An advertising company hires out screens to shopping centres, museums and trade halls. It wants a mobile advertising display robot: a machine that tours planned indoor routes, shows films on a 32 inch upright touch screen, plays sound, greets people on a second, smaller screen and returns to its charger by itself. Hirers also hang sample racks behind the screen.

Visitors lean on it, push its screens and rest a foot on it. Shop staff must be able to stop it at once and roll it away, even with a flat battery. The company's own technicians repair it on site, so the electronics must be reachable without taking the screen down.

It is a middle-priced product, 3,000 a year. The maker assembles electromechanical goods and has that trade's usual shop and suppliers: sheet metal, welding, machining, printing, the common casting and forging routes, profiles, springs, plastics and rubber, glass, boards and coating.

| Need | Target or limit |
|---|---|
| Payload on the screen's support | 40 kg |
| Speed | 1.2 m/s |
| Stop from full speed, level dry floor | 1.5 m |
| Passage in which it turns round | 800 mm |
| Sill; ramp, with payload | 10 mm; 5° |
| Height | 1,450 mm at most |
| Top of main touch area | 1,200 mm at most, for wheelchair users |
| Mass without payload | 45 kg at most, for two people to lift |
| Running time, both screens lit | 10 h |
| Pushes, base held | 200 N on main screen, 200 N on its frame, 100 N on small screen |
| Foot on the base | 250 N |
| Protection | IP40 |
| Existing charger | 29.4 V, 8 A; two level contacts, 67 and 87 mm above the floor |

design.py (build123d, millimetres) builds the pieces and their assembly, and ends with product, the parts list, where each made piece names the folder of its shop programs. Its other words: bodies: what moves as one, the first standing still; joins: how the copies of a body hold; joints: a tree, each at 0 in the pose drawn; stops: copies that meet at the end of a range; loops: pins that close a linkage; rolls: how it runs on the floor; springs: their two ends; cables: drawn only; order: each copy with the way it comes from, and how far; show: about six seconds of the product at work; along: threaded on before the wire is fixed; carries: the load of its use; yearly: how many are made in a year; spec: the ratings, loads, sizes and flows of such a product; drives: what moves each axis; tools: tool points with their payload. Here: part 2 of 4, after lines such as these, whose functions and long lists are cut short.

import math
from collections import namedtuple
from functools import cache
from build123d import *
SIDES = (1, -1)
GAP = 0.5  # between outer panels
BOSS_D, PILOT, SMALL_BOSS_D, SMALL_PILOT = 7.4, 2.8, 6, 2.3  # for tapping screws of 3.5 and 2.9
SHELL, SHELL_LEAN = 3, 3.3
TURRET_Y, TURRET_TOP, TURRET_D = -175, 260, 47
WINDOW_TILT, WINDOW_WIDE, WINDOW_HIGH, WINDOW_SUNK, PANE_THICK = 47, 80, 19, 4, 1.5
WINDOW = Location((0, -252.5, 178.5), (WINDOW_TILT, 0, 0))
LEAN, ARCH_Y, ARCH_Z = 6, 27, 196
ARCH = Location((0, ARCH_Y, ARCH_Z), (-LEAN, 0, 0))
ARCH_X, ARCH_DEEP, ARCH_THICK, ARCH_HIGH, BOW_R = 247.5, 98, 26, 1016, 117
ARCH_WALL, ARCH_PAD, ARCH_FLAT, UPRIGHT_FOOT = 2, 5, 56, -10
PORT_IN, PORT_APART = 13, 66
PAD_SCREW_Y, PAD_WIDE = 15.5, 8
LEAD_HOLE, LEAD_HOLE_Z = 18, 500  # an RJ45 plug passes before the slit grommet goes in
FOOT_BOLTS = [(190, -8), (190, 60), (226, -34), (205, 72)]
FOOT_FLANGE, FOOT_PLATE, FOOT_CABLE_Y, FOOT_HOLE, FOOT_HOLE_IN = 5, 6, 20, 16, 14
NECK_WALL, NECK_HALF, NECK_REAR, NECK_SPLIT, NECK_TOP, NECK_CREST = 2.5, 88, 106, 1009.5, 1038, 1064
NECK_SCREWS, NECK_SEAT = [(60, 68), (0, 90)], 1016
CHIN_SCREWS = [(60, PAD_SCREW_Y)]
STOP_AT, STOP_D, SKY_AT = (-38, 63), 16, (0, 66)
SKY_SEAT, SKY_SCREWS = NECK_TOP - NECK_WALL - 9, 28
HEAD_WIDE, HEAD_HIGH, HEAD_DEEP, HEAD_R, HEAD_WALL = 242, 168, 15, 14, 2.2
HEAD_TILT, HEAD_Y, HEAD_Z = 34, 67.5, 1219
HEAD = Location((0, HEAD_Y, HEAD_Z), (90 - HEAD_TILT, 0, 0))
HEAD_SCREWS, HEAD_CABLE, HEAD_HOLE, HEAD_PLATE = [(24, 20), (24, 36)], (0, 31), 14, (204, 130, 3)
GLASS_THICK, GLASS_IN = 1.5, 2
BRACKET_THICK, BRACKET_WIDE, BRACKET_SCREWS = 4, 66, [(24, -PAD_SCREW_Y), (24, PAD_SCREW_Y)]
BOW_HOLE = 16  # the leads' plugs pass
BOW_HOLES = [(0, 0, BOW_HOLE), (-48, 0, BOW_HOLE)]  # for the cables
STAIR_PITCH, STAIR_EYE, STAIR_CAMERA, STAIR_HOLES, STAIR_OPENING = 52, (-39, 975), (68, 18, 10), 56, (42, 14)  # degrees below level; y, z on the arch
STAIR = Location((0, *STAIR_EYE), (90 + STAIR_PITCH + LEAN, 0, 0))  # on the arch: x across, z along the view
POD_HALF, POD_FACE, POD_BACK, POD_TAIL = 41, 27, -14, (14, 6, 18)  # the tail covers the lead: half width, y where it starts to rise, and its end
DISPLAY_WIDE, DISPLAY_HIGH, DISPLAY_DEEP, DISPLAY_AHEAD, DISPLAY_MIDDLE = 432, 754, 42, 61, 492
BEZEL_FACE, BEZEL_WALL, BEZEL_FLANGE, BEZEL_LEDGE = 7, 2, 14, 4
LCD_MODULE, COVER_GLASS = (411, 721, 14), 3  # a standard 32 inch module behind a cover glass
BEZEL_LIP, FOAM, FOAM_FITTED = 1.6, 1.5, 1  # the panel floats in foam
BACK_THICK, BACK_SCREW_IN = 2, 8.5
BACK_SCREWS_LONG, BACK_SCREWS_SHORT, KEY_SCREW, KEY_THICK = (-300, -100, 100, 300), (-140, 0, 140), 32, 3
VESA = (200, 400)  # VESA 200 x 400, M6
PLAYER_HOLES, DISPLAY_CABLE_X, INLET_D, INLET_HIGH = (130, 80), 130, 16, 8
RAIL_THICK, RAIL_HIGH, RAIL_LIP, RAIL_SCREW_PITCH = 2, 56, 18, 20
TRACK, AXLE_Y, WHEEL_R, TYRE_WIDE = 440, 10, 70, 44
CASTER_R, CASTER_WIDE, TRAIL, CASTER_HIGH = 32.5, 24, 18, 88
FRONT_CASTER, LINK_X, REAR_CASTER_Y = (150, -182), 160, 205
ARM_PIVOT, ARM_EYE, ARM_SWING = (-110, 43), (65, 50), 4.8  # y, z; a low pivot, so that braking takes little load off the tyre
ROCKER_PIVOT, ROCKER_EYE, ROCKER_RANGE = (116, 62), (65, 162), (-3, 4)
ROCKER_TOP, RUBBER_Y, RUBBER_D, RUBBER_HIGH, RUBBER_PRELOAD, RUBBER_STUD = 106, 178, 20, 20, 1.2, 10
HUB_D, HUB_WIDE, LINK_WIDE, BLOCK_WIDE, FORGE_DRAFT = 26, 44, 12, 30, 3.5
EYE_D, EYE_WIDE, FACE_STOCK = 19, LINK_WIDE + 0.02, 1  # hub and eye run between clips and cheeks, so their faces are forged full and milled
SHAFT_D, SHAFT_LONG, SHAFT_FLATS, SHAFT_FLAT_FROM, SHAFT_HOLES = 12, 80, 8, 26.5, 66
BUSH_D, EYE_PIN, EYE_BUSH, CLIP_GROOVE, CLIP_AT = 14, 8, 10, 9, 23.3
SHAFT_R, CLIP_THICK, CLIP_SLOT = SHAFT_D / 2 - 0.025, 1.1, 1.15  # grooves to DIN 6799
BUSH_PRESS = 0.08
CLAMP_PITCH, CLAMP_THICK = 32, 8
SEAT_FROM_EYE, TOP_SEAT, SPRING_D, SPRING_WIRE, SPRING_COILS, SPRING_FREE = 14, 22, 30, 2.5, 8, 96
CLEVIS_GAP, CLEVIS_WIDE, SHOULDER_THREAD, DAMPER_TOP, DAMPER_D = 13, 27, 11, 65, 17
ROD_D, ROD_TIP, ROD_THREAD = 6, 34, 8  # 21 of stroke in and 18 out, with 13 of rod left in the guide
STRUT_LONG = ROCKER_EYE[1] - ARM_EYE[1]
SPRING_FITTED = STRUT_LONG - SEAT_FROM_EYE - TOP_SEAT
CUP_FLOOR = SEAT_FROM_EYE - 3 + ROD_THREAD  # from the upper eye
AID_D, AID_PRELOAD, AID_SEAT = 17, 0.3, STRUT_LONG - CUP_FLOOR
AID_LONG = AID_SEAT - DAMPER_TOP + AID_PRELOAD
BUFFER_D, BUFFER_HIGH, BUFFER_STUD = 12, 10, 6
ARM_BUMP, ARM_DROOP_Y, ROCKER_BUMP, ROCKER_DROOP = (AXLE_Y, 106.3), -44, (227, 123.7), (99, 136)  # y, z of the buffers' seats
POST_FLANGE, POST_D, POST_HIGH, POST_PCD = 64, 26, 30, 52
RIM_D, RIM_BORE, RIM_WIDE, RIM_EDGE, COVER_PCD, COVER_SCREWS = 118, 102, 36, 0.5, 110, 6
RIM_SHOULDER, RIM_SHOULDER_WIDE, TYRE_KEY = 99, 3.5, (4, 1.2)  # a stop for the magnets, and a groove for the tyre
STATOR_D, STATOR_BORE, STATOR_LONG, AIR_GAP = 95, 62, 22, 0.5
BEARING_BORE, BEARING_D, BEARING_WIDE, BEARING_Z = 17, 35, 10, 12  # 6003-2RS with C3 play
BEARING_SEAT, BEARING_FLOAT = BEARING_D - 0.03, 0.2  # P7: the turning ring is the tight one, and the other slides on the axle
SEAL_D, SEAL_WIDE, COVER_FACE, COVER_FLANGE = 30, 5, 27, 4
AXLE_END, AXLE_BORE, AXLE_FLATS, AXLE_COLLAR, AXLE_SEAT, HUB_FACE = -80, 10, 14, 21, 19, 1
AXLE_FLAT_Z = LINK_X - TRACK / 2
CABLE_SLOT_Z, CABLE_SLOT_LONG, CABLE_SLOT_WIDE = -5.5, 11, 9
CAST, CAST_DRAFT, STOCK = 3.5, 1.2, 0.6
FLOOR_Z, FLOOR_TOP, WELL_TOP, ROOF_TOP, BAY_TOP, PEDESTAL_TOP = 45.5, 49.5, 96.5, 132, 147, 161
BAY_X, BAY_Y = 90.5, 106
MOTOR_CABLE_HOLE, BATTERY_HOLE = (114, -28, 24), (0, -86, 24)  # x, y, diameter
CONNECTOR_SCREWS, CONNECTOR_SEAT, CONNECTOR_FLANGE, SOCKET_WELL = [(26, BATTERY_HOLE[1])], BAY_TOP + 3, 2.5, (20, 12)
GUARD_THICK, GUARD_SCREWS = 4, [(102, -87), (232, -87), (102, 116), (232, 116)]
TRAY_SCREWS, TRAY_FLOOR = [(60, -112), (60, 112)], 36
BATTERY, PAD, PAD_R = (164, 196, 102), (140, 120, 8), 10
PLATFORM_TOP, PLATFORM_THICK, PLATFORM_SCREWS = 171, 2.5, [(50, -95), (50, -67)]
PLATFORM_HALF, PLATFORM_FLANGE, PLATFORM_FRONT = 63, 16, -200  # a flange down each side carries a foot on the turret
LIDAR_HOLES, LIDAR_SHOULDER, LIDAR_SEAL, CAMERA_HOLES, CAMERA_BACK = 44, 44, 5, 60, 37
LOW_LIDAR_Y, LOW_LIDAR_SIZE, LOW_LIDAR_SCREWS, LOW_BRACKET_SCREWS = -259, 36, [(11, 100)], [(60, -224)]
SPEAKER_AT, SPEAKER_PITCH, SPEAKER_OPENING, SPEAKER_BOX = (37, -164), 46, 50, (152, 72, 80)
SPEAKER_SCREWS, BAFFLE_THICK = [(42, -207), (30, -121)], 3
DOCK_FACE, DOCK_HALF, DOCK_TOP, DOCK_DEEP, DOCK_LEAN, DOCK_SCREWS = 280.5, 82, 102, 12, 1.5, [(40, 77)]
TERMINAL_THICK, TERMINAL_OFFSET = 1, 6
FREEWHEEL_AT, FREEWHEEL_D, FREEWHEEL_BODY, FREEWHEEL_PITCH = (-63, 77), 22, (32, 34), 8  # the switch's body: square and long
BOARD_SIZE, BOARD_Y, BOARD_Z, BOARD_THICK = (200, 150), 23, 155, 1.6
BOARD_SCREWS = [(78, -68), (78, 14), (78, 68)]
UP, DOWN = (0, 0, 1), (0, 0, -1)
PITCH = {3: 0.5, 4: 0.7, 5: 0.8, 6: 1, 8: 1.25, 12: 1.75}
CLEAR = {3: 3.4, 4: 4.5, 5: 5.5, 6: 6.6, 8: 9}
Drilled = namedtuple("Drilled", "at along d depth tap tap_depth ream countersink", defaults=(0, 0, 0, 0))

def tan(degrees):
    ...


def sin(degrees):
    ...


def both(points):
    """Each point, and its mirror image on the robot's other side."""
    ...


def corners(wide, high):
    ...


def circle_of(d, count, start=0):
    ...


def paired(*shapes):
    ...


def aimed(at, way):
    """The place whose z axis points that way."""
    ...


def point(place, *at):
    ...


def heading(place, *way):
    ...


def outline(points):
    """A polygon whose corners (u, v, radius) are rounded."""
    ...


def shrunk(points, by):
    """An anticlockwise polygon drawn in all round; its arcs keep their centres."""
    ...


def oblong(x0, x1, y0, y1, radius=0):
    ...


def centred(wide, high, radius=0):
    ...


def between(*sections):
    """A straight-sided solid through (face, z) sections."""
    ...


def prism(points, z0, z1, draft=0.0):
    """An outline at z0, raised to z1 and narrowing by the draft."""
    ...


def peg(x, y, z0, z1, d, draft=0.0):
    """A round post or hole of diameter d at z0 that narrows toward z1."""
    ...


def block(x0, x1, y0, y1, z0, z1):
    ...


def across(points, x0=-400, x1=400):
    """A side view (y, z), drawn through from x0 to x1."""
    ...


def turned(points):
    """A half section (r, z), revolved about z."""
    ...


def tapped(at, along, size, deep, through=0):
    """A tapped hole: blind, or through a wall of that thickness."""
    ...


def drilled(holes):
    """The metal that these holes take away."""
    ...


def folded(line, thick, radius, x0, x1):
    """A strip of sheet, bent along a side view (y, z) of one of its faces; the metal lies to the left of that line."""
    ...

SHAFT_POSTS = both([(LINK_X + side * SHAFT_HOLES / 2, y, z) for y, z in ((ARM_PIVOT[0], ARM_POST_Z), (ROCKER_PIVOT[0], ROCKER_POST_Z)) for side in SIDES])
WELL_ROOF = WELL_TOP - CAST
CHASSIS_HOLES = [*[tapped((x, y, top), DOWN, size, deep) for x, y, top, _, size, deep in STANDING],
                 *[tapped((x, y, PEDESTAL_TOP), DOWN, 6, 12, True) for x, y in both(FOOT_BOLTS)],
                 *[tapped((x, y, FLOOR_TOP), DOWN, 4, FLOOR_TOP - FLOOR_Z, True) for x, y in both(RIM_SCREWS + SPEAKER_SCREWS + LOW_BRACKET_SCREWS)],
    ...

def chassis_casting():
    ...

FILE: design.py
def make_chassis():
    with BuildPart() as chassis:
        add(chassis_casting())
        add(paired(block(175, 260, -55, 110, PEDESTAL_TOP, PEDESTAL_TOP + 5)), mode=Mode.SUBTRACT)
        add([peg(x, y, z, z - 2, 14) for x, y, z in SHAFT_POSTS], mode=Mode.SUBTRACT)
        add(drilled(CHASSIS_HOLES), mode=Mode.SUBTRACT)
    return chassis.part


TRAY_POCKET = centred(BATTERY[0] + 1.6, BATTERY[1] + 1.6, 6)


def make_bottom_panel():
    with BuildPart() as tray:
        add(prism(centred(2 * BAY_X, 2 * TRAY_SCREWS[1][1] + 14, 10), FLOOR_Z, FLOOR_Z - 3, 3))
        add(prism(shrunk(TRAY_POCKET, -2.5), TRAY_FLOOR - 2.5, FLOOR_Z - 1, -3))
        ribs = [oblong(x - 1.3, x + 1.3, -85, 85, 1) for x in (-50, 0, 50)] + [oblong(-72, 72, y - 1.3, y + 1.3, 1) for y in (-62, 62)]
        add([prism(rib, TRAY_FLOOR - 2, TRAY_FLOOR - 7, 3) for rib in ribs])
        add(prism(TRAY_POCKET, TRAY_FLOOR, FLOOR_Z + 1, -1.5), mode=Mode.SUBTRACT)
        add([peg(x, y, FLOOR_Z - 4, FLOOR_Z + 1, CLEAR[4] + 0.1, -3) for x, y in both(TRAY_SCREWS)], mode=Mode.SUBTRACT)
    return tray.part


def make_battery_pad():
    with BuildPart() as pad:
        with BuildSketch():
            RectangleRounded(*PAD[:2], PAD_R)
        extrude(amount=PAD[2])
    return pad.part


GUARD_HOLES = [tapped((LINK_X, ARM_DROOP_Y, GUARD_THICK), DOWN, 4, GUARD_THICK, True)]


def make_link_guard():
    (x0, y0), _, _, (x1, y1) = GUARD_SCREWS
    side = lambda x, waist: [(x, y0 - 7, 6), (x, y0 + 11, 6), (waist, y0 + 11, 10), (waist, y1 - 11, 10), (x, y1 - 11, 6), (x, y1 + 7, 6)]
    with BuildPart() as guard:
        with BuildSketch():
            add(outline(side(x1 + 7, LINK_X + 30) + side(x0 - 6, LINK_X - 34)[::-1]))
            add([outline(oblong(LINK_X - 21, LINK_X + 21, -18, 84, 5)), outline(oblong(LINK_X - 12, LINK_X + 12, y0 - 20, y0 + 6, 4))], mode=Mode.SUBTRACT)
            with Locations(*GUARD_SCREWS):
                Circle(CLEAR[4] / 2 + 0.25, mode=Mode.SUBTRACT)
        extrude(amount=GUARD_THICK)
        add(drilled(GUARD_HOLES), mode=Mode.SUBTRACT)
    return guard.part


def make_sensor_platform():
    (_, y, z), (_, end_y, end_z) = point(WINDOW, 0, 0, -CAMERA_BACK), point(WINDOW, 0, -14, -CAMERA_BACK)
    knee = y + (PLATFORM_TOP - z) / tan(WINDOW_TILT)
    t, half, low, rear = PLATFORM_THICK, PLATFORM_HALF, PLATFORM_TOP - PLATFORM_FLANGE, PLATFORM_SCREWS[1][1] + 8
    with BuildPart() as platform:
        add(folded([(rear, PLATFORM_TOP), (knee, PLATFORM_TOP), (end_y, end_z)], t, t, 3 * t - half, half - 3 * t))
        add(Rot(0, 0, 90) * folded([(half, low), (half, PLATFORM_TOP), (-half, PLATFORM_TOP), (-half, low)], t, t, PLATFORM_FRONT, rear))
        holes = [*[(*at, CLEAR[4] + 0.5) for at in both(PLATFORM_SCREWS)], *[(u, TURRET_Y + v, CLEAR[3]) for u, v in corners(LIDAR_HOLES, LIDAR_HOLES)], (0, TURRET_Y, 20), (0, -110, 40)]
        add([peg(x, y, PLATFORM_TOP + 1, PLATFORM_TOP - 4, d) for x, y, d in holes], mode=Mode.SUBTRACT)
        add([WINDOW * peg(side * CAMERA_HOLES / 2, 0, 1 - CAMERA_BACK, -4 - CAMERA_BACK, CLEAR[3]) for side in SIDES], mode=Mode.SUBTRACT)
    return platform.part


LOW_LIDAR_BACK = LOW_LIDAR_Y + LOW_LIDAR_SIZE / 2


def make_lidar_bracket():
    with BuildPart() as bracket:
        add(folded([(LOW_LIDAR_BACK, 112), (LOW_LIDAR_BACK, FLOOR_TOP), (LOW_BRACKET_SCREWS[0][1] + 8, FLOOR_TOP)], PLATFORM_THICK, PLATFORM_THICK, -76, 76))
        add([peg(x, y, FLOOR_TOP - 1, FLOOR_TOP + 4, CLEAR[4]) for x, y in both(LOW_BRACKET_SCREWS)], mode=Mode.SUBTRACT)
        add([aimed((x, LOW_LIDAR_BACK, z), (0, 1, 0)) * peg(0, 0, -1, 4, CLEAR[3]) for x, z in both(LOW_LIDAR_SCREWS)], mode=Mode.SUBTRACT)
    return bracket.part


SPEAKER_HOLES = [tapped((x + u, y + v, BAFFLE_THICK), DOWN, 3, BAFFLE_THICK, True) for x, y in both([SPEAKER_AT]) for u, v in corners(SPEAKER_PITCH, SPEAKER_PITCH)]


def make_speaker_baffle():
    with BuildPart() as baffle:
        with BuildSketch():
            with Locations((0, SPEAKER_AT[1])):
                RectangleRounded(SPEAKER_BOX[0], SPEAKER_BOX[1] + 16, 8)
            with Locations(*both(SPEAKER_SCREWS)):
                Circle(6)
                Circle(CLEAR[4] / 2, mode=Mode.SUBTRACT)
            with Locations(*both([SPEAKER_AT])):
                Circle(SPEAKER_OPENING / 2, mode=Mode.SUBTRACT)
        extrude(amount=BAFFLE_THICK)
        add(drilled(SPEAKER_HOLES), mode=Mode.SUBTRACT)
    return baffle.part


def speaker_body(wall=0):
    wide, deep, high = SPEAKER_BOX
    return prism(shrunk(oblong(-wide / 2, wide / 2, SPEAKER_AT[1] - deep / 2, SPEAKER_AT[1] + deep / 2, 8), wall), -0.01 * bool(wall), high - wall, 1.5)


def make_speaker_box():
    high = SPEAKER_BOX[2]
    with BuildPart() as box:
        add(speaker_body())
        add([prism(oblong(x - 6, x + 6, y - 6 - 4 * (y > SPEAKER_AT[1]), y + 6 + 4 * (y < SPEAKER_AT[1]), 3), 0, 2.5, 2) for x, y in both(SPEAKER_SCREWS)])
        add(speaker_body(2.5), mode=Mode.SUBTRACT)
        add([peg(x, y, -1, 4, CLEAR[4] + 0.4, 1) for x, y in both(SPEAKER_SCREWS)], mode=Mode.SUBTRACT)
        add(peg(0, SPEAKER_AT[1], high - 4, high + 1, 9, 1), mode=Mode.SUBTRACT)
    return box.part


def make_main_board():
    with BuildPart() as board:
        with BuildSketch():
            RectangleRounded(*BOARD_SIZE, 3)
            with Locations(*both(BOARD_SCREWS)):
                Circle(1.6, mode=Mode.SUBTRACT)
        extrude(amount=BOARD_THICK)
    return board.part


# ---------------------------------------------------------------- Suspension

def forged(points, wide):
    """A side view (y, z), forged to that width: it narrows both ways from the parting at x = 0."""
    return [Plane.YZ * prism(points, 0, side * wide / 2, FORGE_DRAFT) for side in SIDES]


def forged_boss(y, z, d, wide):
    return [Plane.YZ * peg(y, z, 0, side * (wide / 2 + FACE_STOCK), d, FORGE_DRAFT) for side in SIDES]


def face_cuts(pivot, eye):
    return [Plane.YZ * peg(*at, side * wide / 2, side * (wide / 2 + 2 * FACE_STOCK), d) for at, d, wide in ((pivot, HUB_D, HUB_WIDE), (eye, EYE_D, EYE_WIDE)) for side in SIDES]


def link_bores(pivot, eye):
    return [Drilled((wide / 2, *at), (-1, 0, 0), d - 0.3, wide + 6, ream=d) for at, d, wide in ((pivot, BUSH_D, HUB_WIDE), (eye, EYE_BUSH, LINK_WIDE))]


CLAMP_Z = WHEEL_R - AXLE_FLATS / 2  # the axle's lower flat
ARM_HOLES = link_bores(ARM_PIVOT, ARM_EYE) + [tapped((0, AXLE_Y + side * CLAMP_PITCH / 2, CLAMP_Z + GAP), UP, 5, 13) for side in SIDES]
AXLE_SLOT = BEARING_BORE + 0.2


@cache
def swing_arm_forging():
    (py, pz), (ey, ez) = ARM_PIVOT, ARM_EYE
    with BuildPart() as arm:
        add(forged([(py + 6, pz - 9, 3), (py + 20, 50, 14), (py + 48, 61, 20), (-22, 61, 6), (-16, 66, 6), (35.5, 66, 3), (37, ez - 7, 8), (ey, ez - 7, 3), (ey, ez + 7, 3), (46.5, ez + 7, 3),
                    (42, 84, 8), (-20, 85, 20), (py + 36, 80, 24), (py + 8, 66, 14), (py - 6, pz + 6, 3)], LINK_WIDE))
        add(forged(oblong(AXLE_Y - 23, AXLE_Y + 23, CLAMP_Z - 1.5, 86, 4), BLOCK_WIDE))
        add([*forged_boss(py, pz, HUB_D, HUB_WIDE), *forged_boss(ey, ez, EYE_D, EYE_WIDE)])
    return arm.part.solid()


def make_swing_arm():
    with BuildPart() as arm:
        add(swing_arm_forging())
        add(face_cuts(ARM_PIVOT, ARM_EYE), mode=Mode.SUBTRACT)
        add([block(-20, 20, AXLE_Y - 24, AXLE_Y + 24, 50, CLAMP_Z + GAP), block(-20, 20, AXLE_Y - AXLE_SLOT / 2, AXLE_Y + AXLE_SLOT / 2, 50, CLAMP_Z + AXLE_FLATS)], mode=Mode.SUBTRACT)
        add(drilled(ARM_HOLES), mode=Mode.SUBTRACT)
    return arm.part


ROCKER_HOLES = link_bores(ROCKER_PIVOT, ROCKER_EYE) + [tapped((0, REAR_CASTER_Y, CASTER_HIGH), UP, 12, ROCKER_TOP - CASTER_HIGH, True), tapped((0, *ROCKER_DROOP), (0, -1, 0), 4, 7)]


@cache
def rocker_forging():
    (py, pz), (ey, ez), back, tail, top = ROCKER_PIVOT, ROCKER_EYE, ROCKER_DROOP[0], ROCKER_BUMP[0] + 11, ROCKER_TOP - 0.01
    with BuildPart() as rocker:
        add(forged([(ey, ez - 7, 3), (82, ez - 7, 4), (86, ez - 16, 8), (87, 118, 20), (py - 10, pz - 3, 3), (py + 5, pz - 10, 3), (REAR_CASTER_Y - 20, 90, 20), (REAR_CASTER_Y + 8, 90, 3), (tail, 95, 3),
                    (tail, top, 3), (RUBBER_Y - 10, top, 3), (py + 10, pz + 16, 8), (py - 3, pz + 21, 6), (back, 122, 10), (back, ez - 10, 10), (84, ez + 7, 12), (ey, ez + 7, 3)], LINK_WIDE))
        add(forged(oblong(RUBBER_Y - 12, REAR_CASTER_Y + 14, CASTER_HIGH - 1.5, ROCKER_TOP, 4), 26))
        add([*forged_boss(py, pz, HUB_D, HUB_WIDE), *forged_boss(ey, ez, EYE_D, EYE_WIDE)])
    return rocker.part.solid()


def make_caster_rocker():
    with BuildPart() as rocker:
        add(rocker_forging())
        add(face_cuts(ROCKER_PIVOT, ROCKER_EYE), mode=Mode.SUBTRACT)
        add([block(-20, 20, REAR_CASTER_Y - 20, REAR_CASTER_Y + 20, 80, CASTER_HIGH), *drilled(ROCKER_HOLES)], mode=Mode.SUBTRACT)
    return rocker.part


CROSS_HOLES = [Drilled((0, SHAFT_FLATS / 2, side * SHAFT_HOLES / 2), (0, -1, 0), CLEAR[5], SHAFT_FLATS + 3) for side in SIDES]


def make_cross_shaft():
    end, groove = SHAFT_LONG / 2, CLIP_AT + CLIP_SLOT
    half = [(SHAFT_R, CLIP_AT), (CLIP_GROOVE / 2, CLIP_AT), (CLIP_GROOVE / 2, groove), (SHAFT_R, groove), (SHAFT_R, end - 0.6), (SHAFT_R - 0.6, end), (0, end)]
    with BuildPart() as shaft:
        add(turned([(r, -z) for r, z in half[::-1]] + half))
        add([block(-8, 8, up * SHAFT_FLATS / 2, up * 8, way * SHAFT_FLAT_FROM, way * 45) for up in SIDES for way in SIDES], mode=Mode.SUBTRACT)
        add(drilled(CROSS_HOLES), mode=Mode.SUBTRACT)
    return shaft.part


CLAMP_HOLES = [Drilled((0, way * CLAMP_PITCH / 2, CLAMP_THICK), DOWN, CLEAR[5], CLAMP_THICK + 3) for way in SIDES]


def make_axle_clamp():
    with BuildPart() as clamp:
        with BuildSketch():
            RectangleRounded(BLOCK_WIDE - 2, CLAMP_PITCH + 15, 4)
        extrude(amount=CLAMP_THICK)
        add(drilled(CLAMP_HOLES), mode=Mode.SUBTRACT)
    return clamp.part


def make_strut_spring():
    with BuildPart() as spring:
        with BuildSketch():
            Circle(SPRING_D / 2)
            Circle(SPRING_D / 2 - SPRING_WIRE, mode=Mode.SUBTRACT)
        extrude(amount=SPRING_FITTED)
    return spring.part


POST_THICK = WELL_ROOF - CASTER_HIGH
POST_SECTION = [(0, 0), (POST_FLANGE / 2, 0), (POST_FLANGE / 2, POST_THICK), (POST_D / 2, POST_THICK), (POST_D / 2, POST_HIGH - 1), (POST_D / 2 - 1, POST_HIGH), (0, POST_HIGH)]
POST_HOLES = [Drilled((x, y, 0), UP, CLEAR[4], POST_THICK + 2) for x, y in circle_of(POST_PCD, 3, 90)]


def make_caster_post():
    with BuildPart() as post:
        add(turned(POST_SECTION))
        add([peg(0, 0, 0, POST_HIGH, 12), *drilled(POST_HOLES)], mode=Mode.SUBTRACT)
    return post.part


# ---------------------------------------------------------------- Hub motor

AXLE_TIP, AXLE_BORE_DEEP, AXLE_SHOULDER = BEARING_Z + BEARING_WIDE, 83, BEARING_Z - BEARING_FLOAT
KNURL_R = AXLE_SEAT / 2 + 0.025  # the hub's seat is knurled: it takes the motor's torque
AXLE_SECTION = [(BEARING_BORE / 2 - 0.6, AXLE_END), (BEARING_BORE / 2, AXLE_END + 0.6), (BEARING_BORE / 2, -BEARING_Z), (AXLE_COLLAR / 2, -BEARING_Z), (AXLE_COLLAR / 2, HUB_FACE),
                (KNURL_R, HUB_FACE), (KNURL_R, AXLE_SHOULDER - 0.4), (AXLE_SEAT / 2 - 0.3, AXLE_SHOULDER), (BEARING_BORE / 2, AXLE_SHOULDER),
                (BEARING_BORE / 2, AXLE_TIP - 0.6), (BEARING_BORE / 2 - 0.6, AXLE_TIP)]
AXLE_FLAT_LONG = BLOCK_WIDE + 1


def make_axle():
    with BuildPart() as axle:
        add(turned([(0, AXLE_END), *AXLE_SECTION, (0, AXLE_TIP)]))
        add(drilled([Drilled((0, 0, AXLE_END), UP, AXLE_BORE, AXLE_BORE_DEEP)]), mode=Mode.SUBTRACT)
        add([block(-12, 12, up * AXLE_FLATS / 2, up * 12, AXLE_FLAT_Z - AXLE_FLAT_LONG / 2, AXLE_FLAT_Z + AXLE_FLAT_LONG / 2) for up in SIDES], mode=Mode.SUBTRACT)
        with BuildSketch(Plane.XZ):
            with Locations((0, CABLE_SLOT_Z)):
                SlotOverall(CABLE_SLOT_LONG, CABLE_SLOT_WIDE, rotation=90)
        extrude(amount=-AXLE_COLLAR, mode=Mode.SUBTRACT)
    return axle.part


HUB_R, HUB_BACK, HUB_RIM = STATOR_BORE / 2 + 0.035, STATOR_LONG / 2, -1
HUB_OUTSIDE = [(HUB_R - 0.6, HUB_RIM), (HUB_R, HUB_RIM + 0.6), (HUB_R, HUB_BACK - 2), (HUB_R + 1.5, HUB_BACK - 2), (HUB_R + 1.5, HUB_BACK)]
HUB_INSIDE = [(HUB_R - 4, HUB_RIM), (HUB_R - 4, HUB_FACE), (AXLE_SEAT / 2 + 0.5, HUB_FACE), (AXLE_SEAT / 2, HUB_FACE + 0.5), (AXLE_SEAT / 2, HUB_BACK)]


def make_stator_hub():
    with BuildPart() as hub:
        add(turned(HUB_OUTSIDE + HUB_INSIDE[::-1]))
    return hub.part


RIM_HOLES = [tapped((x, y, side * RIM_WIDE / 2), (0, 0, -side), 3, 7) for side in SIDES for x, y in circle_of(COVER_PCD, COVER_SCREWS)]


MAGNET_END = -STATOR_LONG / 2 - 1


def make_motor_rim():
    wide, deep = TYRE_KEY
    with BuildPart() as rim:
        with BuildSketch():
            Circle(RIM_D / 2)
            Circle(RIM_BORE / 2, mode=Mode.SUBTRACT)
        extrude(amount=RIM_WIDE / 2, both=True)
        chamfer(rim.edges().filter_by(GeomType.CIRCLE), RIM_EDGE)
        add(turned(oblong(RIM_SHOULDER / 2, RIM_BORE / 2 + 1, MAGNET_END - RIM_SHOULDER_WIDE, MAGNET_END)))
        add([turned(oblong(RIM_D / 2 - deep, RIM_D / 2 + 1, -wide / 2, wide / 2)), *drilled(RIM_HOLES)], mode=Mode.SUBTRACT)
    return rim.part


COVER_R, SPIGOT_R, SPIGOT_Z, COVER_SEAT = RIM_D / 2 - 0.5, RIM_BORE / 2 - 0.02, RIM_WIDE / 2 - 2, RIM_WIDE / 2
COVER_HOLES = [Drilled((x, y, COVER_SEAT + COVER_FLANGE), DOWN, CLEAR[3], COVER_FLANGE + 2) for x, y in circle_of(COVER_PCD, COVER_SCREWS)]


def cover_section(stock=0):
    """As turned, or with stock and draft on the faces that fit."""
    top, seat, lip, slope, lead = COVER_SEAT + COVER_FLANGE, COVER_SEAT - stock, BEARING_Z + BEARING_WIDE - stock, 0.8 * stock, 0.01 if stock else 0.4
    bore, seal = BEARING_SEAT / 2 - stock, SEAL_D / 2 - stock
    return [(bore + lead, BEARING_Z), (21.2, BEARING_Z), (21.8, COVER_FACE - 3, 1.5), (32, COVER_FACE - 3, 4), (40, top - 3.5, 4), (47.6, top - 3.5, 1), (47.9, SPIGOT_Z),
            (SPIGOT_R + stock - lead, SPIGOT_Z), (SPIGOT_R + stock + slope / 8, SPIGOT_Z + lead + slope), (SPIGOT_R + stock + slope / 5, seat), (COVER_R + stock / 20, seat), (COVER_R - 0.2, top, 0.6), (41, top, 4), (33, COVER_FACE, 4),
            (seal - slope, COVER_FACE), (seal - slope / 2, lip), (bore - slope, lip), (bore, BEARING_Z + lead)]


def make_motor_cover():
    with BuildPart() as cover:
        add(turned(cover_section()))
        add(drilled(COVER_HOLES), mode=Mode.SUBTRACT)
    return cover.part


def make_hub_cap():
    r, foot = SEAL_D / 2 + 0.2, AXLE_TIP + 0.3
    with BuildPart() as cap:
        add(turned([(0, COVER_FACE - 0.2), (r - 1.6, COVER_FACE - 0.2), (r - 1.5, foot), (r - 0.3, foot), (r, foot + 0.4), (r, COVER_FACE), (r + 6, COVER_FACE), (r + 5.5, COVER_FACE + 1.3), (0, COVER_FACE + 1.3)]))
    return cap.part


def make_tyre():
    half, bore, key = TYRE_WIDE / 2, RIM_D / 2 + 0.03, TYRE_KEY[0] / 2 - 0.1
    bead = [(bore, key), (bore - TYRE_KEY[1] + 0.2, key - 0.3), (bore - TYRE_KEY[1] + 0.2, 0.3 - key), (bore, -key)]  # it lies in the rim's groove
    with BuildPart() as tyre:
        add(turned([(bore, -half), (WHEEL_R, -half, 6), (WHEEL_R, half, 6), (bore, half), *bead]))
        # Tread: notches in both shoulders, staggered
        notch = oblong(WHEEL_R - 2, WHEEL_R + 3, -1.3, 1.3)
        add([Rot(0, 0, 15 * k + 7.5 * (side > 0) + 3.75) * prism(notch, side * 6, side * (half + 1), -1) for side in SIDES for k in range(24)], mode=Mode.SUBTRACT)
    return tyre.part


# ---------------------------------------------------------------- Arch, neck and head

def arch_section():
    """D-shaped: the flat outer face at x = 0, the inner face toward -x."""
    half = [(0, ARCH_DEEP / 2, 5), (-14, ARCH_DEEP / 2, 10), (-ARCH_THICK, ARCH_FLAT / 2 + 5, 14)]
    return [(0, -ARCH_DEEP / 2, 5), *half, *[(x, -y, r) for x, y, r in half[:0:-1]]]


@cache
def arch_profile():
    """A closed section: two M8 screw ports on webs, the cable channel between them, and two pads for threads on each of its walls."""
    with BuildSketch() as profile:
        add(outline(arch_section()))
        with BuildSketch(mode=Mode.PRIVATE) as rooms:
            add(outline(shrunk(arch_section(), ARCH_WALL)))
            with Locations(*[(x, way * PAD_SCREW_Y) for x in (0, -ARCH_THICK) for way in SIDES]):
                RectangleRounded(2 * ARCH_PAD, PAD_WIDE, 1, mode=Mode.SUBTRACT)
            with GridLocations(0, PORT_APART, 1, 2):
                with Locations((-PORT_IN, 0)):
                    Circle(6.2, mode=Mode.SUBTRACT)
                    Rectangle(40, ARCH_WALL, mode=Mode.SUBTRACT)
            fillet([v for v in rooms.vertices() if abs(abs(v.Y) - PORT_APART / 2) < ARCH_WALL], 0.6)
        add(rooms.sketch, mode=Mode.SUBTRACT)
        with Locations((-PORT_IN, PORT_APART / 2), (-PORT_IN, -PORT_APART / 2)):
            Circle(3.4, mode=Mode.SUBTRACT)
    return profile.sketch.face()


RAIL_LEVELS = [DISPLAY_MIDDLE + way * VESA[1] / 2 for way in (-1, 1)]
RAIL_SCREWS = [z + way * RAIL_SCREW_PITCH / 2 for z in RAIL_LEVELS for way in (-1, 1)]
ARCH_INNER = ARCH_X - ARCH_THICK
ARCH_HOLES = [*[tapped((side * (ARCH_X - PORT_IN), way * PORT_APART / 2, UPRIGHT_FOOT), UP, 8, 22) for side in SIDES for way in SIDES],
              *[tapped((side * ARCH_INNER, PAD_SCREW_Y, z), (side, 0, 0), 5, ARCH_PAD, True) for side in SIDES for z in RAIL_SCREWS],
              *[Drilled((side * ARCH_INNER, 0, LEAD_HOLE_Z), (side, 0, 0), LEAD_HOLE, ARCH_WALL + 7) for side in SIDES],
              *[Drilled((x, y, ARCH_HIGH), DOWN, d, ARCH_WALL + 7) for x, y, d in BOW_HOLES],
              Drilled((0, 0, ARCH_HIGH - ARCH_THICK), UP, BOW_HOLE, ARCH_WALL + 7),
              *[tapped((x, y, ARCH_HIGH), DOWN, 4, ARCH_PAD, True) for x, y in both(BRACKET_SCREWS)],
              *[tapped((x, y, ARCH_HIGH - ARCH_THICK), UP, 4, ARCH_PAD, True) for x, y in both(CHIN_SCREWS)]]


def make_arch():
    """Both uprights and the bow: one extrusion, bent twice."""
    with BuildPart() as arch:
        with BuildLine(Plane.XZ) as path:
            FilletPolyline((ARCH_X, UPRIGHT_FOOT), (ARCH_X, ARCH_HIGH), (-ARCH_X, ARCH_HIGH), (-ARCH_X, UPRIGHT_FOOT), radius=BOW_R)
        sweep(Pos(ARCH_X, 0, UPRIGHT_FOOT) * arch_profile(), path.line)
        add(drilled(ARCH_HOLES), mode=Mode.SUBTRACT)
    return arch.part


def foot_body(wall=0, plate=0):
    above = ARCH * block(150, 300, -100, 100, UPRIGHT_FOOT - plate, 100)
    return prism(shrunk(oblong(212, ARCH_X - 0.5, ARCH_Y - 53, ARCH_Y + 53, 9), wall), PEDESTAL_TOP - bool(wall), 205, 2) - above


def foot_holes(side):
    ports = [Drilled(point(ARCH, side * (ARCH_X - PORT_IN), way * PORT_APART / 2, UPRIGHT_FOOT), heading(ARCH, *DOWN), CLEAR[8], FOOT_PLATE + 4) for way in SIDES]
    return ports + [Drilled(point(ARCH, side * (ARCH_X - FOOT_HOLE_IN), 0, UPRIGHT_FOOT), heading(ARCH, *DOWN), FOOT_HOLE, FOOT_PLATE + 6.5)]


def foot_doorway():
    return across([(FOOT_CABLE_Y - 12, PEDESTAL_TOP - 1), (FOOT_CABLE_Y + 12, PEDESTAL_TOP - 1), (FOOT_CABLE_Y + 10, 174, 4), (FOOT_CABLE_Y - 10, 174, 4)], 175, 220)


@cache
def foot_casting():
    top = PEDESTAL_TOP + FOOT_FLANGE
    with BuildPart() as foot:
        add(foot_body())
        add(prism([(183, -16, 6), (214, -42, 10), (244, -42, 8), (244, 84, 5), (196, 84, 8), (183, 70, 6)], PEDESTAL_TOP, top, 3))
        for y in (2, 38, 49):
            add(between((outline(oblong(192, 215, y - 1.8, y + 1.8)), top - 1), (outline(oblong(212, 215, y - 1.2, y + 1.2)), 179)))
        add([foot_body(CAST, FOOT_PLATE), foot_doorway()], mode=Mode.SUBTRACT)
        add([peg(x, y, PEDESTAL_TOP - 1, top + 1, CLEAR[6] + 0.9, 3) for x, y in FOOT_BOLTS], mode=Mode.SUBTRACT)
    return foot.part.solid()


def make_left_foot():
    with BuildPart() as foot:
        add(foot_casting())
        add(drilled(foot_holes(1)), mode=Mode.SUBTRACT)
    return foot.part


def make_right_foot():
    with BuildPart() as foot:
        add(make_left_foot())
        mirror(about=Plane.YZ, mode=Mode.REPLACE)
    return foot.part


HEAD_IN_ARCH = ARCH.inverse() * HEAD

def head_room(gap=GAP):
    """All that lies ahead of the head's back, in the arch's frame."""
    return HEAD_IN_ARCH * block(-200, 200, -200, 200, -HEAD_DEEP - gap, 100)


def bow_room():
    return across([(y, ARCH_HIGH + x, r) for x, y, r in shrunk(arch_section(), -0.4)])


@cache
def hood_body(wall=0):
    with BuildPart() as hood:
        add(prism(shrunk(oblong(-NECK_HALF, NECK_HALF, -110, NECK_REAR, 36), 1.15 * wall), NECK_SPLIT - 0.01 * bool(wall), NECK_TOP - wall, 28))
        fillet(hood.edges().group_by(Axis.Z)[-1], 8 - wall)
        add(prism(shrunk(oblong(-56, 56, -90, 14, 24), 1.1 * wall), NECK_TOP - 8, NECK_CREST - wall, 22))
    return hood.part.solid()


def make_neck_hood():
    x, y = SKY_AT
    with BuildPart() as hood:
        add([hood_body(), peg(x, y, NECK_TOP - 1, NECK_TOP + 2, 30, 30)])
        add([hood_body(NECK_WALL), head_room(), bow_room()], mode=Mode.SUBTRACT)
        for u, v, z in [*[(*at, NECK_SEAT) for at in both(NECK_SCREWS)], *[(x + side * SKY_SCREWS / 2, y, SKY_SEAT) for side in SIDES]]:
            add(peg(u, v, z, NECK_TOP, SMALL_BOSS_D, -0.8) & hood_body(NECK_WALL / 2))
            add(peg(u, v, z, NECK_TOP - NECK_WALL, SMALL_PILOT, 0.5) & hood_body(NECK_WALL - 0.2), mode=Mode.SUBTRACT)
        add([peg(x, y, NECK_TOP + 0.5, NECK_TOP + 3, 22.4, -2), peg(x, y, NECK_TOP - 4, NECK_TOP + 1, 16, -2), peg(*STOP_AT, NECK_TOP - 4, NECK_TOP + 1, STOP_D + 0.1, -1)], mode=Mode.SUBTRACT)
    return hood.part


CHIN_FLOOR = ARCH_HIGH - ARCH_THICK - NECK_WALL
POD_BROW, POD_HEEL = [point(STAIR, 0, v, 0)[1:] for v in (POD_FACE, -POD_FACE / 2)]


def pod_body(wall=0):
    """Hangs under the chin, behind the head; the stair camera lies on its sloping face."""
    tail, rise, end = POD_TAIL
    side = [POD_BROW, (*POD_HEEL, 4), (rise, POD_HEEL[1], 8), (end + 4, CHIN_FLOOR + 8), (POD_BROW[0], CHIN_FLOOR + 8)]
    half = [(POD_HALF, -70), (POD_HALF, POD_BACK, 8), (tail, end + 6, 8)]
    sides = prism(shrunk(half + [(-x, *rest) for x, *rest in half[::-1]], wall), CHIN_FLOOR + 4, POD_HEEL[1] - 2, 5)
    return sides & across(shrunk(side, wall))


@cache
def chin_body(wall=0):
    with BuildPart() as chin:
        add(prism(shrunk(oblong(-NECK_HALF, NECK_HALF, -55, NECK_REAR, 36)[2:] + oblong(-NECK_HALF, NECK_HALF, -55, NECK_REAR, 9)[:2], wall), NECK_SPLIT + 0.01 * bool(wall), STAIR_EYE[1] - 9, 10))
        add(across(shrunk([(-90, CHIN_FLOOR), (30, CHIN_FLOOR, 30), (130, CHIN_FLOOR + 24), (130, 1030), (-90, 1030)], wall)) + pod_body(wall), mode=Mode.INTERSECT)
    return chin.part.solid()


def chin_wells():
    return [peg(x, y, NECK_SEAT - NECK_WALL, CHIN_FLOOR - 1, 6.6, -1.5) for x, y in both(NECK_SCREWS)]


CHIN_HOLES = [Drilled(point(STAIR, side * STAIR_HOLES / 2, 0, 0), heading(STAIR, *DOWN), CLEAR[3], NECK_WALL + 2) for side in SIDES]


def chin_moulding():
    wide, high = STAIR_OPENING
    _, y, z = point(STAIR, 0, 0, -NECK_WALL / 2)
    with BuildPart() as chin:
        add(chin_body())
        add([chin_body(NECK_WALL), bow_room() - block(-200, 200, -90, 90, 900, CHIN_FLOOR + NECK_WALL)], mode=Mode.SUBTRACT)
        floor = across(shrunk([(-90, CHIN_FLOOR), (30, CHIN_FLOOR, 30), (130, CHIN_FLOOR + 24), (130, 1030), (-90, 1030)], NECK_WALL / 2))
        add([peg(x, y, NECK_SEAT, CHIN_FLOOR, 10.5, -1.5) & floor for x, y in both(NECK_SCREWS)])
        add(chin_wells(), mode=Mode.SUBTRACT)
        add([peg(x, y, NECK_SEAT - 3, NECK_SEAT + 1, 3.4, 1) for x, y in both(NECK_SCREWS)], mode=Mode.SUBTRACT)
        add([peg(x, y, CHIN_FLOOR - 1, CHIN_FLOOR + 4, CLEAR[4], -1) for x, y in both(CHIN_SCREWS)], mode=Mode.SUBTRACT)
        add(Pos(0, y, 0) * prism(centred(wide, high * sin(STAIR_PITCH + LEAN), 4), z - 8, z + 8, -3), mode=Mode.SUBTRACT)
    return chin.part


def make_neck_chin():
    with BuildPart() as chin:
        add(chin_moulding())
        add(drilled(CHIN_HOLES), mode=Mode.SUBTRACT)
    return chin.part


def make_sky_window():
    with BuildPart() as pane:
        with BuildSketch():
            Circle(11)
        extrude(amount=PANE_THICK)
    return pane.part


HEAD_BRACKET_HOLES = [tapped(point(HEAD_IN_ARCH, x, y, -HEAD_DEEP), heading(HEAD_IN_ARCH, *DOWN), 4, BRACKET_THICK, True) for x, y in both(HEAD_SCREWS)]


def make_head_bracket():
    _, y, z = point(HEAD_IN_ARCH, 0, HEAD_SCREWS[1][1] + 7, -HEAD_DEEP)
    knee = y - (z - ARCH_HIGH) * tan(HEAD_TILT - LEAN)
    with BuildPart() as bracket:
        add(folded([(y, z), (knee, ARCH_HIGH), (BRACKET_SCREWS[1][1] + 10, ARCH_HIGH)], BRACKET_THICK, BRACKET_THICK, -BRACKET_WIDE / 2, BRACKET_WIDE / 2))
        add([peg(x, y, ARCH_HIGH - 1, ARCH_HIGH + BRACKET_THICK + 1, d) for x, y, d in [*[(*at, CLEAR[4]) for at in both(BRACKET_SCREWS)], (0, 0, BOW_HOLE + 4)]], mode=Mode.SUBTRACT)
        add([HEAD_IN_ARCH * peg(*HEAD_CABLE, 1 - HEAD_DEEP, -BRACKET_THICK - 1 - HEAD_DEEP, HEAD_HOLE), *drilled(HEAD_BRACKET_HOLES)], mode=Mode.SUBTRACT)
    return bracket.part


def head_outline(inset):
    return outline(centred(HEAD_WIDE - 2 * inset, HEAD_HIGH - 2 * inset, max(HEAD_R - inset, 4)))


HEAD_OPENINGS = [*[(*at, CLEAR[4]) for at in both(HEAD_SCREWS)], (*HEAD_CABLE, HEAD_HOLE + 4)]


def make_head_shell():
    floor = HEAD_WALL - HEAD_DEEP
    with BuildPart() as shell:
        add(between((head_outline(0), 0), (head_outline(0.2), -5), (head_outline(16), -HEAD_DEEP)))
        add(between(*[(head_outline(inset), z) for inset, z in ((3.6, 1), (3.8, -4.7), (16.6, floor))]), mode=Mode.SUBTRACT)
        add(between((head_outline(GLASS_IN - GAP), 1), (head_outline(GLASS_IN - GAP + 0.1), -GLASS_THICK)), mode=Mode.SUBTRACT)
        add([peg(x, y, -HEAD_DEEP - 1, floor + 1, d, -1) for x, y, d in HEAD_OPENINGS], mode=Mode.SUBTRACT)
    return shell.part


def make_head_plate():
    """Bonded into the shell: it spreads a push on the screen, and the load of the screws."""
    with BuildPart() as plate:
        with BuildSketch():
            RectangleRounded(*HEAD_PLATE[:2], 8)
            for x, y, d in HEAD_OPENINGS:
                with Locations((x, y)):
                    Circle(d / 2, mode=Mode.SUBTRACT)
        extrude(amount=HEAD_PLATE[2])
    return plate.part


# ---------------------------------------------------------------- Display

def bezel_section():
    """x inward from the display's edge, y forward of its face: a lip, a groove for the panel's glass, a flange for the back."""
    w, rib, seat = BEZEL_WALL, -BEZEL_LIP - COVER_GLASS - 2 * FOAM_FITTED, BACK_THICK - DISPLAY_DEEP
    return [(0, 0, 1), (0, -DISPLAY_DEEP), (w, -DISPLAY_DEEP), (w, seat), (BEZEL_FLANGE, seat), (BEZEL_FLANGE, seat + BEZEL_LEDGE), (w, seat + BEZEL_LEDGE), (w, rib - w),
            (9, rib - w), (9, rib), (w, rib), (w, -BEZEL_LIP), (BEZEL_FACE, -BEZEL_LIP), (BEZEL_FACE, 0)]


def bezel_holes(length, screws):
    seat = BACK_THICK - DISPLAY_DEEP
    keys = [Drilled((BACK_SCREW_IN, seat, way * (length / 2 - KEY_SCREW)), (0, 1, 0), CLEAR[3], BEZEL_LEDGE + 2, countersink=6.8) for way in SIDES]
    return keys + [tapped((BACK_SCREW_IN, seat, z), (0, 1, 0), 3, BEZEL_LEDGE, True) for z in screws]


def bezel_bar(length, screws):
    with BuildPart() as bar:
        add(prism(bezel_section(), -length / 2, length / 2))
        add(Plane.XZ * prism([(-1, -length / 2 - 1), (20, 20 - length / 2), (20, length / 2 - 20), (-1, length / 2 + 1)], -5, 50), mode=Mode.INTERSECT)
        add(drilled(bezel_holes(length, screws)), mode=Mode.SUBTRACT)
    return bar.part


def make_bezel_side():
    return bezel_bar(DISPLAY_HIGH, BACK_SCREWS_LONG)


def make_bezel_end():
    return bezel_bar(DISPLAY_WIDE, BACK_SCREWS_SHORT)


KEY_HOLES = [tapped((x, y, KEY_THICK), DOWN, 3, KEY_THICK, True) for x, y in ((BACK_SCREW_IN, KEY_SCREW), (KEY_SCREW, BACK_SCREW_IN))]


def make_corner_key():
    near, far, wide = BEZEL_WALL + 0.3, KEY_SCREW + 8, BEZEL_FLANGE + 2
    with BuildPart() as key:
        add(prism([(near, near, 2), (far, near, 2), (far, wide, 2), (wide, wide, 4), (wide, far, 2), (near, far, 2)], 0, KEY_THICK))
        add(drilled(KEY_HOLES), mode=Mode.SUBTRACT)
    return key.part


BACK_SCREWS = both([(DISPLAY_WIDE / 2 - BACK_SCREW_IN, y) for y in BACK_SCREWS_LONG]) + [(x, way * (DISPLAY_HIGH / 2 - BACK_SCREW_IN)) for way in SIDES for x in BACK_SCREWS_SHORT]
INLETS = both([(DISPLAY_CABLE_X, LEAD_HOLE_Z - DISPLAY_MIDDLE)])


def make_display_back():
    with BuildPart() as back:
        with BuildSketch():
            RectangleRounded(DISPLAY_WIDE - 2 * BEZEL_WALL - 0.6, DISPLAY_HIGH - 2 * BEZEL_WALL - 0.6, 2)
            for places, d in ((BACK_SCREWS, CLEAR[3] + 0.2), (corners(*VESA), 8.75), (corners(*PLAYER_HOLES), 4.2), (INLETS, INLET_D + 0.3)):
                with Locations(*places):
                    Circle(d / 2, mode=Mode.SUBTRACT)
        extrude(amount=BACK_THICK)
    return back.part


RAIL_Y = DISPLAY_DEEP - DISPLAY_AHEAD


def make_display_rail():
    """A channel with a tab at each end: x across, y rearward from the display's back, z up."""
    half, reach, t = ARCH_X - ARCH_THICK, PAD_SCREW_Y - RAIL_Y + 9, RAIL_THICK
    tab = RAIL_HIGH / 2 - 3 * t
    with BuildPart() as rail:
        add(folded([(RAIL_LIP, RAIL_HIGH / 2), (0, RAIL_HIGH / 2), (0, -RAIL_HIGH / 2), (RAIL_LIP, -RAIL_HIGH / 2)], t, t, 14 - half, half - 14))
        add(Plane((0, 0, 0), x_dir=UP, z_dir=(0, 1, 0)) * folded([(-half, reach), (-half, 0), (half, 0), (half, reach)], t, t, -tab, tab))
        add([aimed((x, 0, 0), (0, 1, 0)) * peg(0, 0, -1, 3, CLEAR[6] + 0.4) for x in (VESA[0] / 2, -VESA[0] / 2)], mode=Mode.SUBTRACT)
        add([aimed((0, PAD_SCREW_Y - RAIL_Y, way * RAIL_SCREW_PITCH / 2), (1, 0, 0)) * peg(0, 0, -300, 300, CLEAR[5] + 0.5) for way in SIDES], mode=Mode.SUBTRACT)
    return rail.part


# ---------------------------------------------------------------- Bought parts

HEADS = {"ISO4762": {5: (8.5, 5), 8: (13, 8)}, "ISO7380": {3: (5.7, 1.65), 4: (7.6, 2.2), 5: (9.5, 2.75), 6: (10.5, 3.3)}, "ISO10642": {3: (6.7, 1.86), 4: (8.96, 2.48)}, "TAPPING": {2.9: (5.5, 2.4), 3.5: (6.6, 2.9)}}


@cache
def make_screw(kind, size, length):
    d, high = HEADS[kind][size]
    r, end = size / 2, 0.8 * size if kind == "TAPPING" else 0.12 * size
    shank = [(0, -length), (0.2 * r if kind == "TAPPING" else r - end, -length), (r, end - length)]
    head = {"ISO4762": [(r, 0), (d / 2, 0), (d / 2, 0.9 * high), (0.45 * d, high), (0, high)],
            "ISO7380": [(r, 0), (d / 2, 0), (d / 2, 0.15 * high), (0.45 * d, 0.4 * high), (0.25 * d, high), (0, high)],
            "ISO10642": [(r, -high), (d / 2, 0), (0, 0)],
            "TAPPING": [(r, 0), (d / 2, 0), (d / 2, 0.58 * high), (0.34 * d, high), (0, high)]}[kind]
    with BuildPart() as screw:
        add(turned(shank + head))
        with BuildSketch(Plane.XY.offset(head[-1][1])):
            RegularPolygon(0.33 * size, 6)
        extrude(amount=-0.55 * high, mode=Mode.SUBTRACT)
    return screw.part


def ring(bore, d, z0, z1, edge=0):
    with BuildPart() as part:
        with BuildSketch(Plane.XY.offset(z0)):
            Circle(d / 2)
            Circle(bore / 2, mode=Mode.SUBTRACT)
        extrude(amount=z1 - z0)
        if edge:
            chamfer(part.edges().filter_by(GeomType.CIRCLE), edge)
    return part.part


def stepped(*steps):
    """A round part of (diameter, from, to) steps."""
    with BuildPart() as part:
        add([peg(0, 0, z0, z1, d) for d, z0, z1 in steps])
    return part.part


def thread(d, start, end, male=False, pitch=None):
    return {"male": male, "d": d, "pitch": pitch or PITCH[d], "from": list(start), "to": list(end)}


def make_panel_nut(d):
    with BuildPart() as nut:
        with BuildSketch():
            RegularPolygon(d / 2 + 1.8, 6, major_radius=False)
            Circle(d / 2, mode=Mode.SUBTRACT)
        extrude(amount=3)
    return nut.part


def make_clinch_nut():
    with BuildPart() as nut:
        add([peg(0, 0, 0, 4, 11), peg(0, 0, -0.9, 0, 8.75)])
        add(peg(0, 0, -1, 5, 6), mode=Mode.SUBTRACT)
    return nut.part


def oval(d, longer, z0, z1):
    """A peg, drawn out along x by so much."""
    return prism(centred(d + longer, d, d / 2), z0, z1) if longer else peg(0, 0, z0, z1, d)


def make_grommet(hole, wall, lip=1.5, grips=()):
    """Its groove takes a wall that lies under z = 0. With grips (diameter, place) it is a plug that holds each lead."""
    with BuildPart() as grommet:
        add(stepped((hole, -wall, 0), (hole + 2 * lip, 0, 1.5), (hole + 2 * lip, -wall - 1.5, -wall)))
        add([peg(*at, -wall - 2, 2, d) for d, at in grips] or peg(0, 0, -wall - 2, 2, hole - 2), mode=Mode.SUBTRACT)
    return grommet.part


def make_lead_sleeve(hole, deep, longer=0):
    """Lines a bore that is open at one end."""
    with BuildPart() as sleeve:
        add([oval(hole + 0.2, longer, -deep, 0), oval(hole + 1.2, longer, 0, 1)])
        add(oval(hole - 1.2, longer, -deep - 1, 2), mode=Mode.SUBTRACT)
    return sleeve.part


def make_ring_terminal():
    with BuildPart() as terminal:
        add([peg(0, 0, 0, TERMINAL_THICK, 6.6), block(-TERMINAL_OFFSET, 0, -2, 2, 0, TERMINAL_THICK), peg(-TERMINAL_OFFSET, 0, 0, 10, 4.4)])
        add(peg(0, 0, -1, 2, 3.2), mode=Mode.SUBTRACT)
    return terminal.part


def make_e_clip():
    with BuildPart() as clip:
        with BuildSketch():
            Circle(9.25)
            Circle(CLIP_GROOVE / 2, mode=Mode.SUBTRACT)
            Polygon((0, -3.8), (4, -3.8), (10, -6), (10, 6), (4, 3.8), (0, 3.8), align=None, mode=Mode.SUBTRACT)
        extrude(amount=CLIP_THICK)
    return clip.part


def make_pivot_bush():
    with BuildPart() as bush:
        add([peg(0, 0, -11, 0, BUSH_D + BUSH_PRESS), peg(0, 0, 0, 1, 20)])
        add(peg(0, 0, -12, 2, SHAFT_D + 0.04), mode=Mode.SUBTRACT)
    return bush.part


def clevis(seat=SEAT_FROM_EYE):
    """A damper's end: its eye at the origin, the spring seat above."""
    with BuildPart() as end:
        add(across([(-8, -8, 7.9), (8, -8, 7.9), (8, SEAT_FROM_EYE - 3), (-8, SEAT_FROM_EYE - 3)], -CLEVIS_WIDE / 2, CLEVIS_WIDE / 2))
        add(block(-CLEVIS_GAP / 2, CLEVIS_GAP / 2, -9, 9, -9, SEAT_FROM_EYE - 3), mode=Mode.SUBTRACT)
        add(Plane.YZ * peg(0, 0, CLEVIS_GAP / 2, CLEVIS_GAP / 2 + SHOULDER_THREAD, 12))
        add([peg(0, 0, SEAT_FROM_EYE - 3, SEAT_FROM_EYE, SPRING_D + 1), peg(0, 0, seat - 3, seat, SPRING_D + 1), peg(0, 0, SEAT_FROM_EYE, seat + 5, SPRING_D - 2 * SPRING_WIRE - 0.6)])
        add([Plane.YZ * peg(0, 0, -15, 0, EYE_PIN), Plane.YZ * peg(0, 0, 0, 20, 6)], mode=Mode.SUBTRACT)
    return end.part


def make_damper_body():
    with BuildPart() as body:
        add([clevis(), peg(0, 0, SEAT_FROM_EYE, DAMPER_TOP, DAMPER_D)])
        add(peg(0, 0, SEAT_FROM_EYE - 1, DAMPER_TOP, ROD_D + 0.1), mode=Mode.SUBTRACT)
    return body.part


ROD_END = STRUT_LONG - SEAT_FROM_EYE + 3


def make_damper_clevis():
    """It is screwed onto the rod once the spring is on; its seat is a cup that passes over the cylinder."""
    with BuildPart() as end:
        add(clevis(TOP_SEAT))
        add([peg(0, 0, CUP_FLOOR - ROD_THREAD, CUP_FLOOR, ROD_D), peg(0, 0, CUP_FLOOR, TOP_SEAT + 6, DAMPER_D + 2)], mode=Mode.SUBTRACT)
    return end.part


def make_spring_aid():
    """Cellular polyurethane, at its free length; it grips the rod and lies in the clevis's cup."""
    with BuildPart() as aid:
        add(ring(ROD_D, AID_D, 0, AID_LONG, 0.5))
        add([Pos(0, 0, k * AID_LONG / 3) * Solid.make_torus(AID_D / 2 + 1, 2) for k in (1, 2)], mode=Mode.SUBTRACT)
    return aid.part


SHOULDER = (CLEVIS_WIDE + CLEVIS_GAP) / 2


def make_shoulder_screw():
    with BuildPart() as screw:
        add(stepped((13, 0, 5.5), (EYE_PIN - 0.03, -SHOULDER, 0), (6, -SHOULDER - SHOULDER_THREAD, -SHOULDER)))
        with BuildSketch(Plane.XY.offset(5.5)):
            RegularPolygon(2.3, 6)
        extrude(amount=-3, mode=Mode.SUBTRACT)
    return screw.part


def make_buffer(d=BUFFER_D, high=BUFFER_HIGH, stud=4, stud_long=BUFFER_STUD):
    with BuildPart() as buffer:
        add(stepped((d, 0, high), (stud, -stud_long, 0)))
        fillet(buffer.edges().sort_by(Axis.Z)[-1], 2)
    return buffer.part


def make_caster_stem():
    with BuildPart() as stem:
        add(stepped((12, CASTER_HIGH, CASTER_HIGH + 18), (38, 77, 81), (12, 70.5, 77), (22, 68.5, 70.5)))
        with BuildSketch(Plane.XY.offset(81)):
            RegularPolygon(9.5, 6, major_radius=False)
        extrude(amount=CASTER_HIGH - 81)
    return stem.part


def make_caster_fork():
    inner = CASTER_WIDE / 2 + 1
    with BuildPart() as fork:
        add(peg(0, 0, 70.6, 76.9, 42))
        for side in SIDES:
            add(across([(-14, 72), (TRAIL - 6, CASTER_R - 9, 7), (TRAIL + 9, CASTER_R - 7, 7), (TRAIL + 6, 62, 8), (14, 72)], side * inner, side * (inner + 2.5)))
        add(Plane.YZ * peg(TRAIL, CASTER_R, -inner - 2.5, inner + 2.5, 8))
        add([Plane.YZ * peg(TRAIL, CASTER_R, side * (inner + 2.5), side * (inner + 5), 12) for side in SIDES])
        add(peg(0, 0, 60, 80, 12.1), mode=Mode.SUBTRACT)
    return fork.part


def make_caster_wheel():
    half = CASTER_WIDE / 2
    side = [(4.03, half + 0.8), (9, half + 0.8), (10, half - 3), (22, half - 3), (23, half), (CASTER_R, half, 7)]
    with BuildPart() as wheel:
        add(turned([(r, -z, *rest) for r, z, *rest in side] + side[::-1]))
    return wheel.part


def make_stator():
    with BuildPart() as stator:
        with BuildSketch():
            Circle(STATOR_D / 2)
            Circle(STATOR_BORE / 2, mode=Mode.SUBTRACT)
            with PolarLocations(STATOR_D / 2, 27):
                Rectangle(4, 2, mode=Mode.SUBTRACT)
        extrude(amount=STATOR_LONG / 2, both=True)
        add([Rot(0, 0, (k + 0.5) * 360 / 27) * across(centred(7, STATOR_LONG + 9, 3), 35, 44.5) for k in range(27)])
        add([peg(0, 0, HUB_BACK - 2, HUB_BACK, STATOR_BORE + 3.6), peg(0, 0, HUB_BACK - 2, HUB_BACK - 3, STATOR_BORE + 0.8, 45)], mode=Mode.SUBTRACT)
    return stator.part


def make_magnet_ring():
    with BuildPart() as magnets:
        add(ring(STATOR_D + 2 * AIR_GAP, RIM_BORE - 0.1, -STATOR_LONG / 2 - 1, STATOR_LONG / 2 + 1))
        with PolarLocations(STATOR_D / 2 + AIR_GAP, 30):
            Box(4, 0.8, STATOR_LONG + 2, mode=Mode.SUBTRACT)
    return magnets.part


def make_encoder_reader():
    with BuildPart() as reader:
        add([prism(oblong(12.5, 25, -7, 7, 1.5), HUB_FACE - 4, HUB_FACE), prism(oblong(16, 23, -4, 4, 1), -BEARING_Z + 3, HUB_FACE - 4)])
    return reader.part


def make_battery():
    wide, long, high = BATTERY
    with BuildPart() as battery:
        Box(wide, long, high, align=(Align.CENTER, Align.CENTER, Align.MIN))
        fillet(battery.edges().filter_by(Axis.Z), 7)
        with Locations(*[(side * wide / 2, y, z) for side in SIDES for y in (-66, -22, 22, 66) for z in (32, 72)]):
            Box(4, 38, 34, mode=Mode.SUBTRACT)
        d, deep = SOCKET_WELL
        add([peg(*BATTERY_HOLE[:2], high - deep, high, d), peg(*BATTERY_HOLE[:2], high, high - 1.5, d + 3, 45)], mode=Mode.SUBTRACT)
    return battery.part


CONNECTOR_BACK = 2


def make_battery_connector():
    """It hangs in the roof of the bay, and the pack plugs onto it as it is pushed up."""
    (x, _), = CONNECTOR_SCREWS
    d, top = SOCKET_WELL[0] - 0.4, TRAY_FLOOR + BATTERY[2] - CONNECTOR_SEAT
    with BuildPart() as connector:
        add([prism(centred(2 * x + 9, 24, 4), 0, CONNECTOR_FLANGE), prism(oblong(-9, 9, -10, CONNECTOR_BACK, 2), CONNECTOR_FLANGE, 14)])
        add(turned([(0, 0), (0, top - 10), (d / 2 - 1.5, top - 10), (d / 2, top - 8.5), (d / 2, -3), (BATTERY_HOLE[2] / 2 + 3, -3), (BATTERY_HOLE[2] / 2 + 3, 0)]) & block(-20, 20, -12, 12, -40, 0))
        add([peg(side * x, 0, 0, CONNECTOR_FLANGE, CLEAR[3]) for side in SIDES], mode=Mode.SUBTRACT)
    return connector.part


def make_stair_camera():
    wide, high, deep = STAIR_CAMERA
    with BuildPart() as camera:
        add(prism(centred(wide, high, 4), 0, -deep))
        add([peg(x, 0, 0, -0.5, 7) for x in (-8, 8)], mode=Mode.SUBTRACT)
        add([peg(side * STAIR_HOLES / 2, 0, 0, -7, 3) for side in SIDES], mode=Mode.SUBTRACT)
    return camera.part


def make_freewheel_switch():
    """The panel's face is z = 0; the terminals are on top of its body."""
    square, long = FREEWHEEL_BODY
    back = -DOCK_DEEP - 1
    with BuildPart() as switch:
        add(stepped((FREEWHEEL_D, -SHELL, 3), (FREEWHEEL_D + 5, back, -SHELL), (18, 3, 4)))
        add([prism(centred(square, square, 2), back, back - long), prism(centred(4, 17, 1.5), 4, 8)])
    return switch.part


def make_upper_lidar():
    r, top = TURRET_D / 2, TURRET_TOP - PLATFORM_TOP
    with BuildPart() as lidar:
        add(prism(centred(56, 56, 5), 0, 28))
        add(turned([(0, 28), (30, 28), (30, LIDAR_SHOULDER), (r + 1, LIDAR_SHOULDER), (r, top - 15), (r - 2, top - 14), (r - 2, top, 2.5), (0, top)]))
        add([peg(x, y, 0, 7, 3) for x, y in corners(LIDAR_HOLES, LIDAR_HOLES)], mode=Mode.SUBTRACT)
    return lidar.part
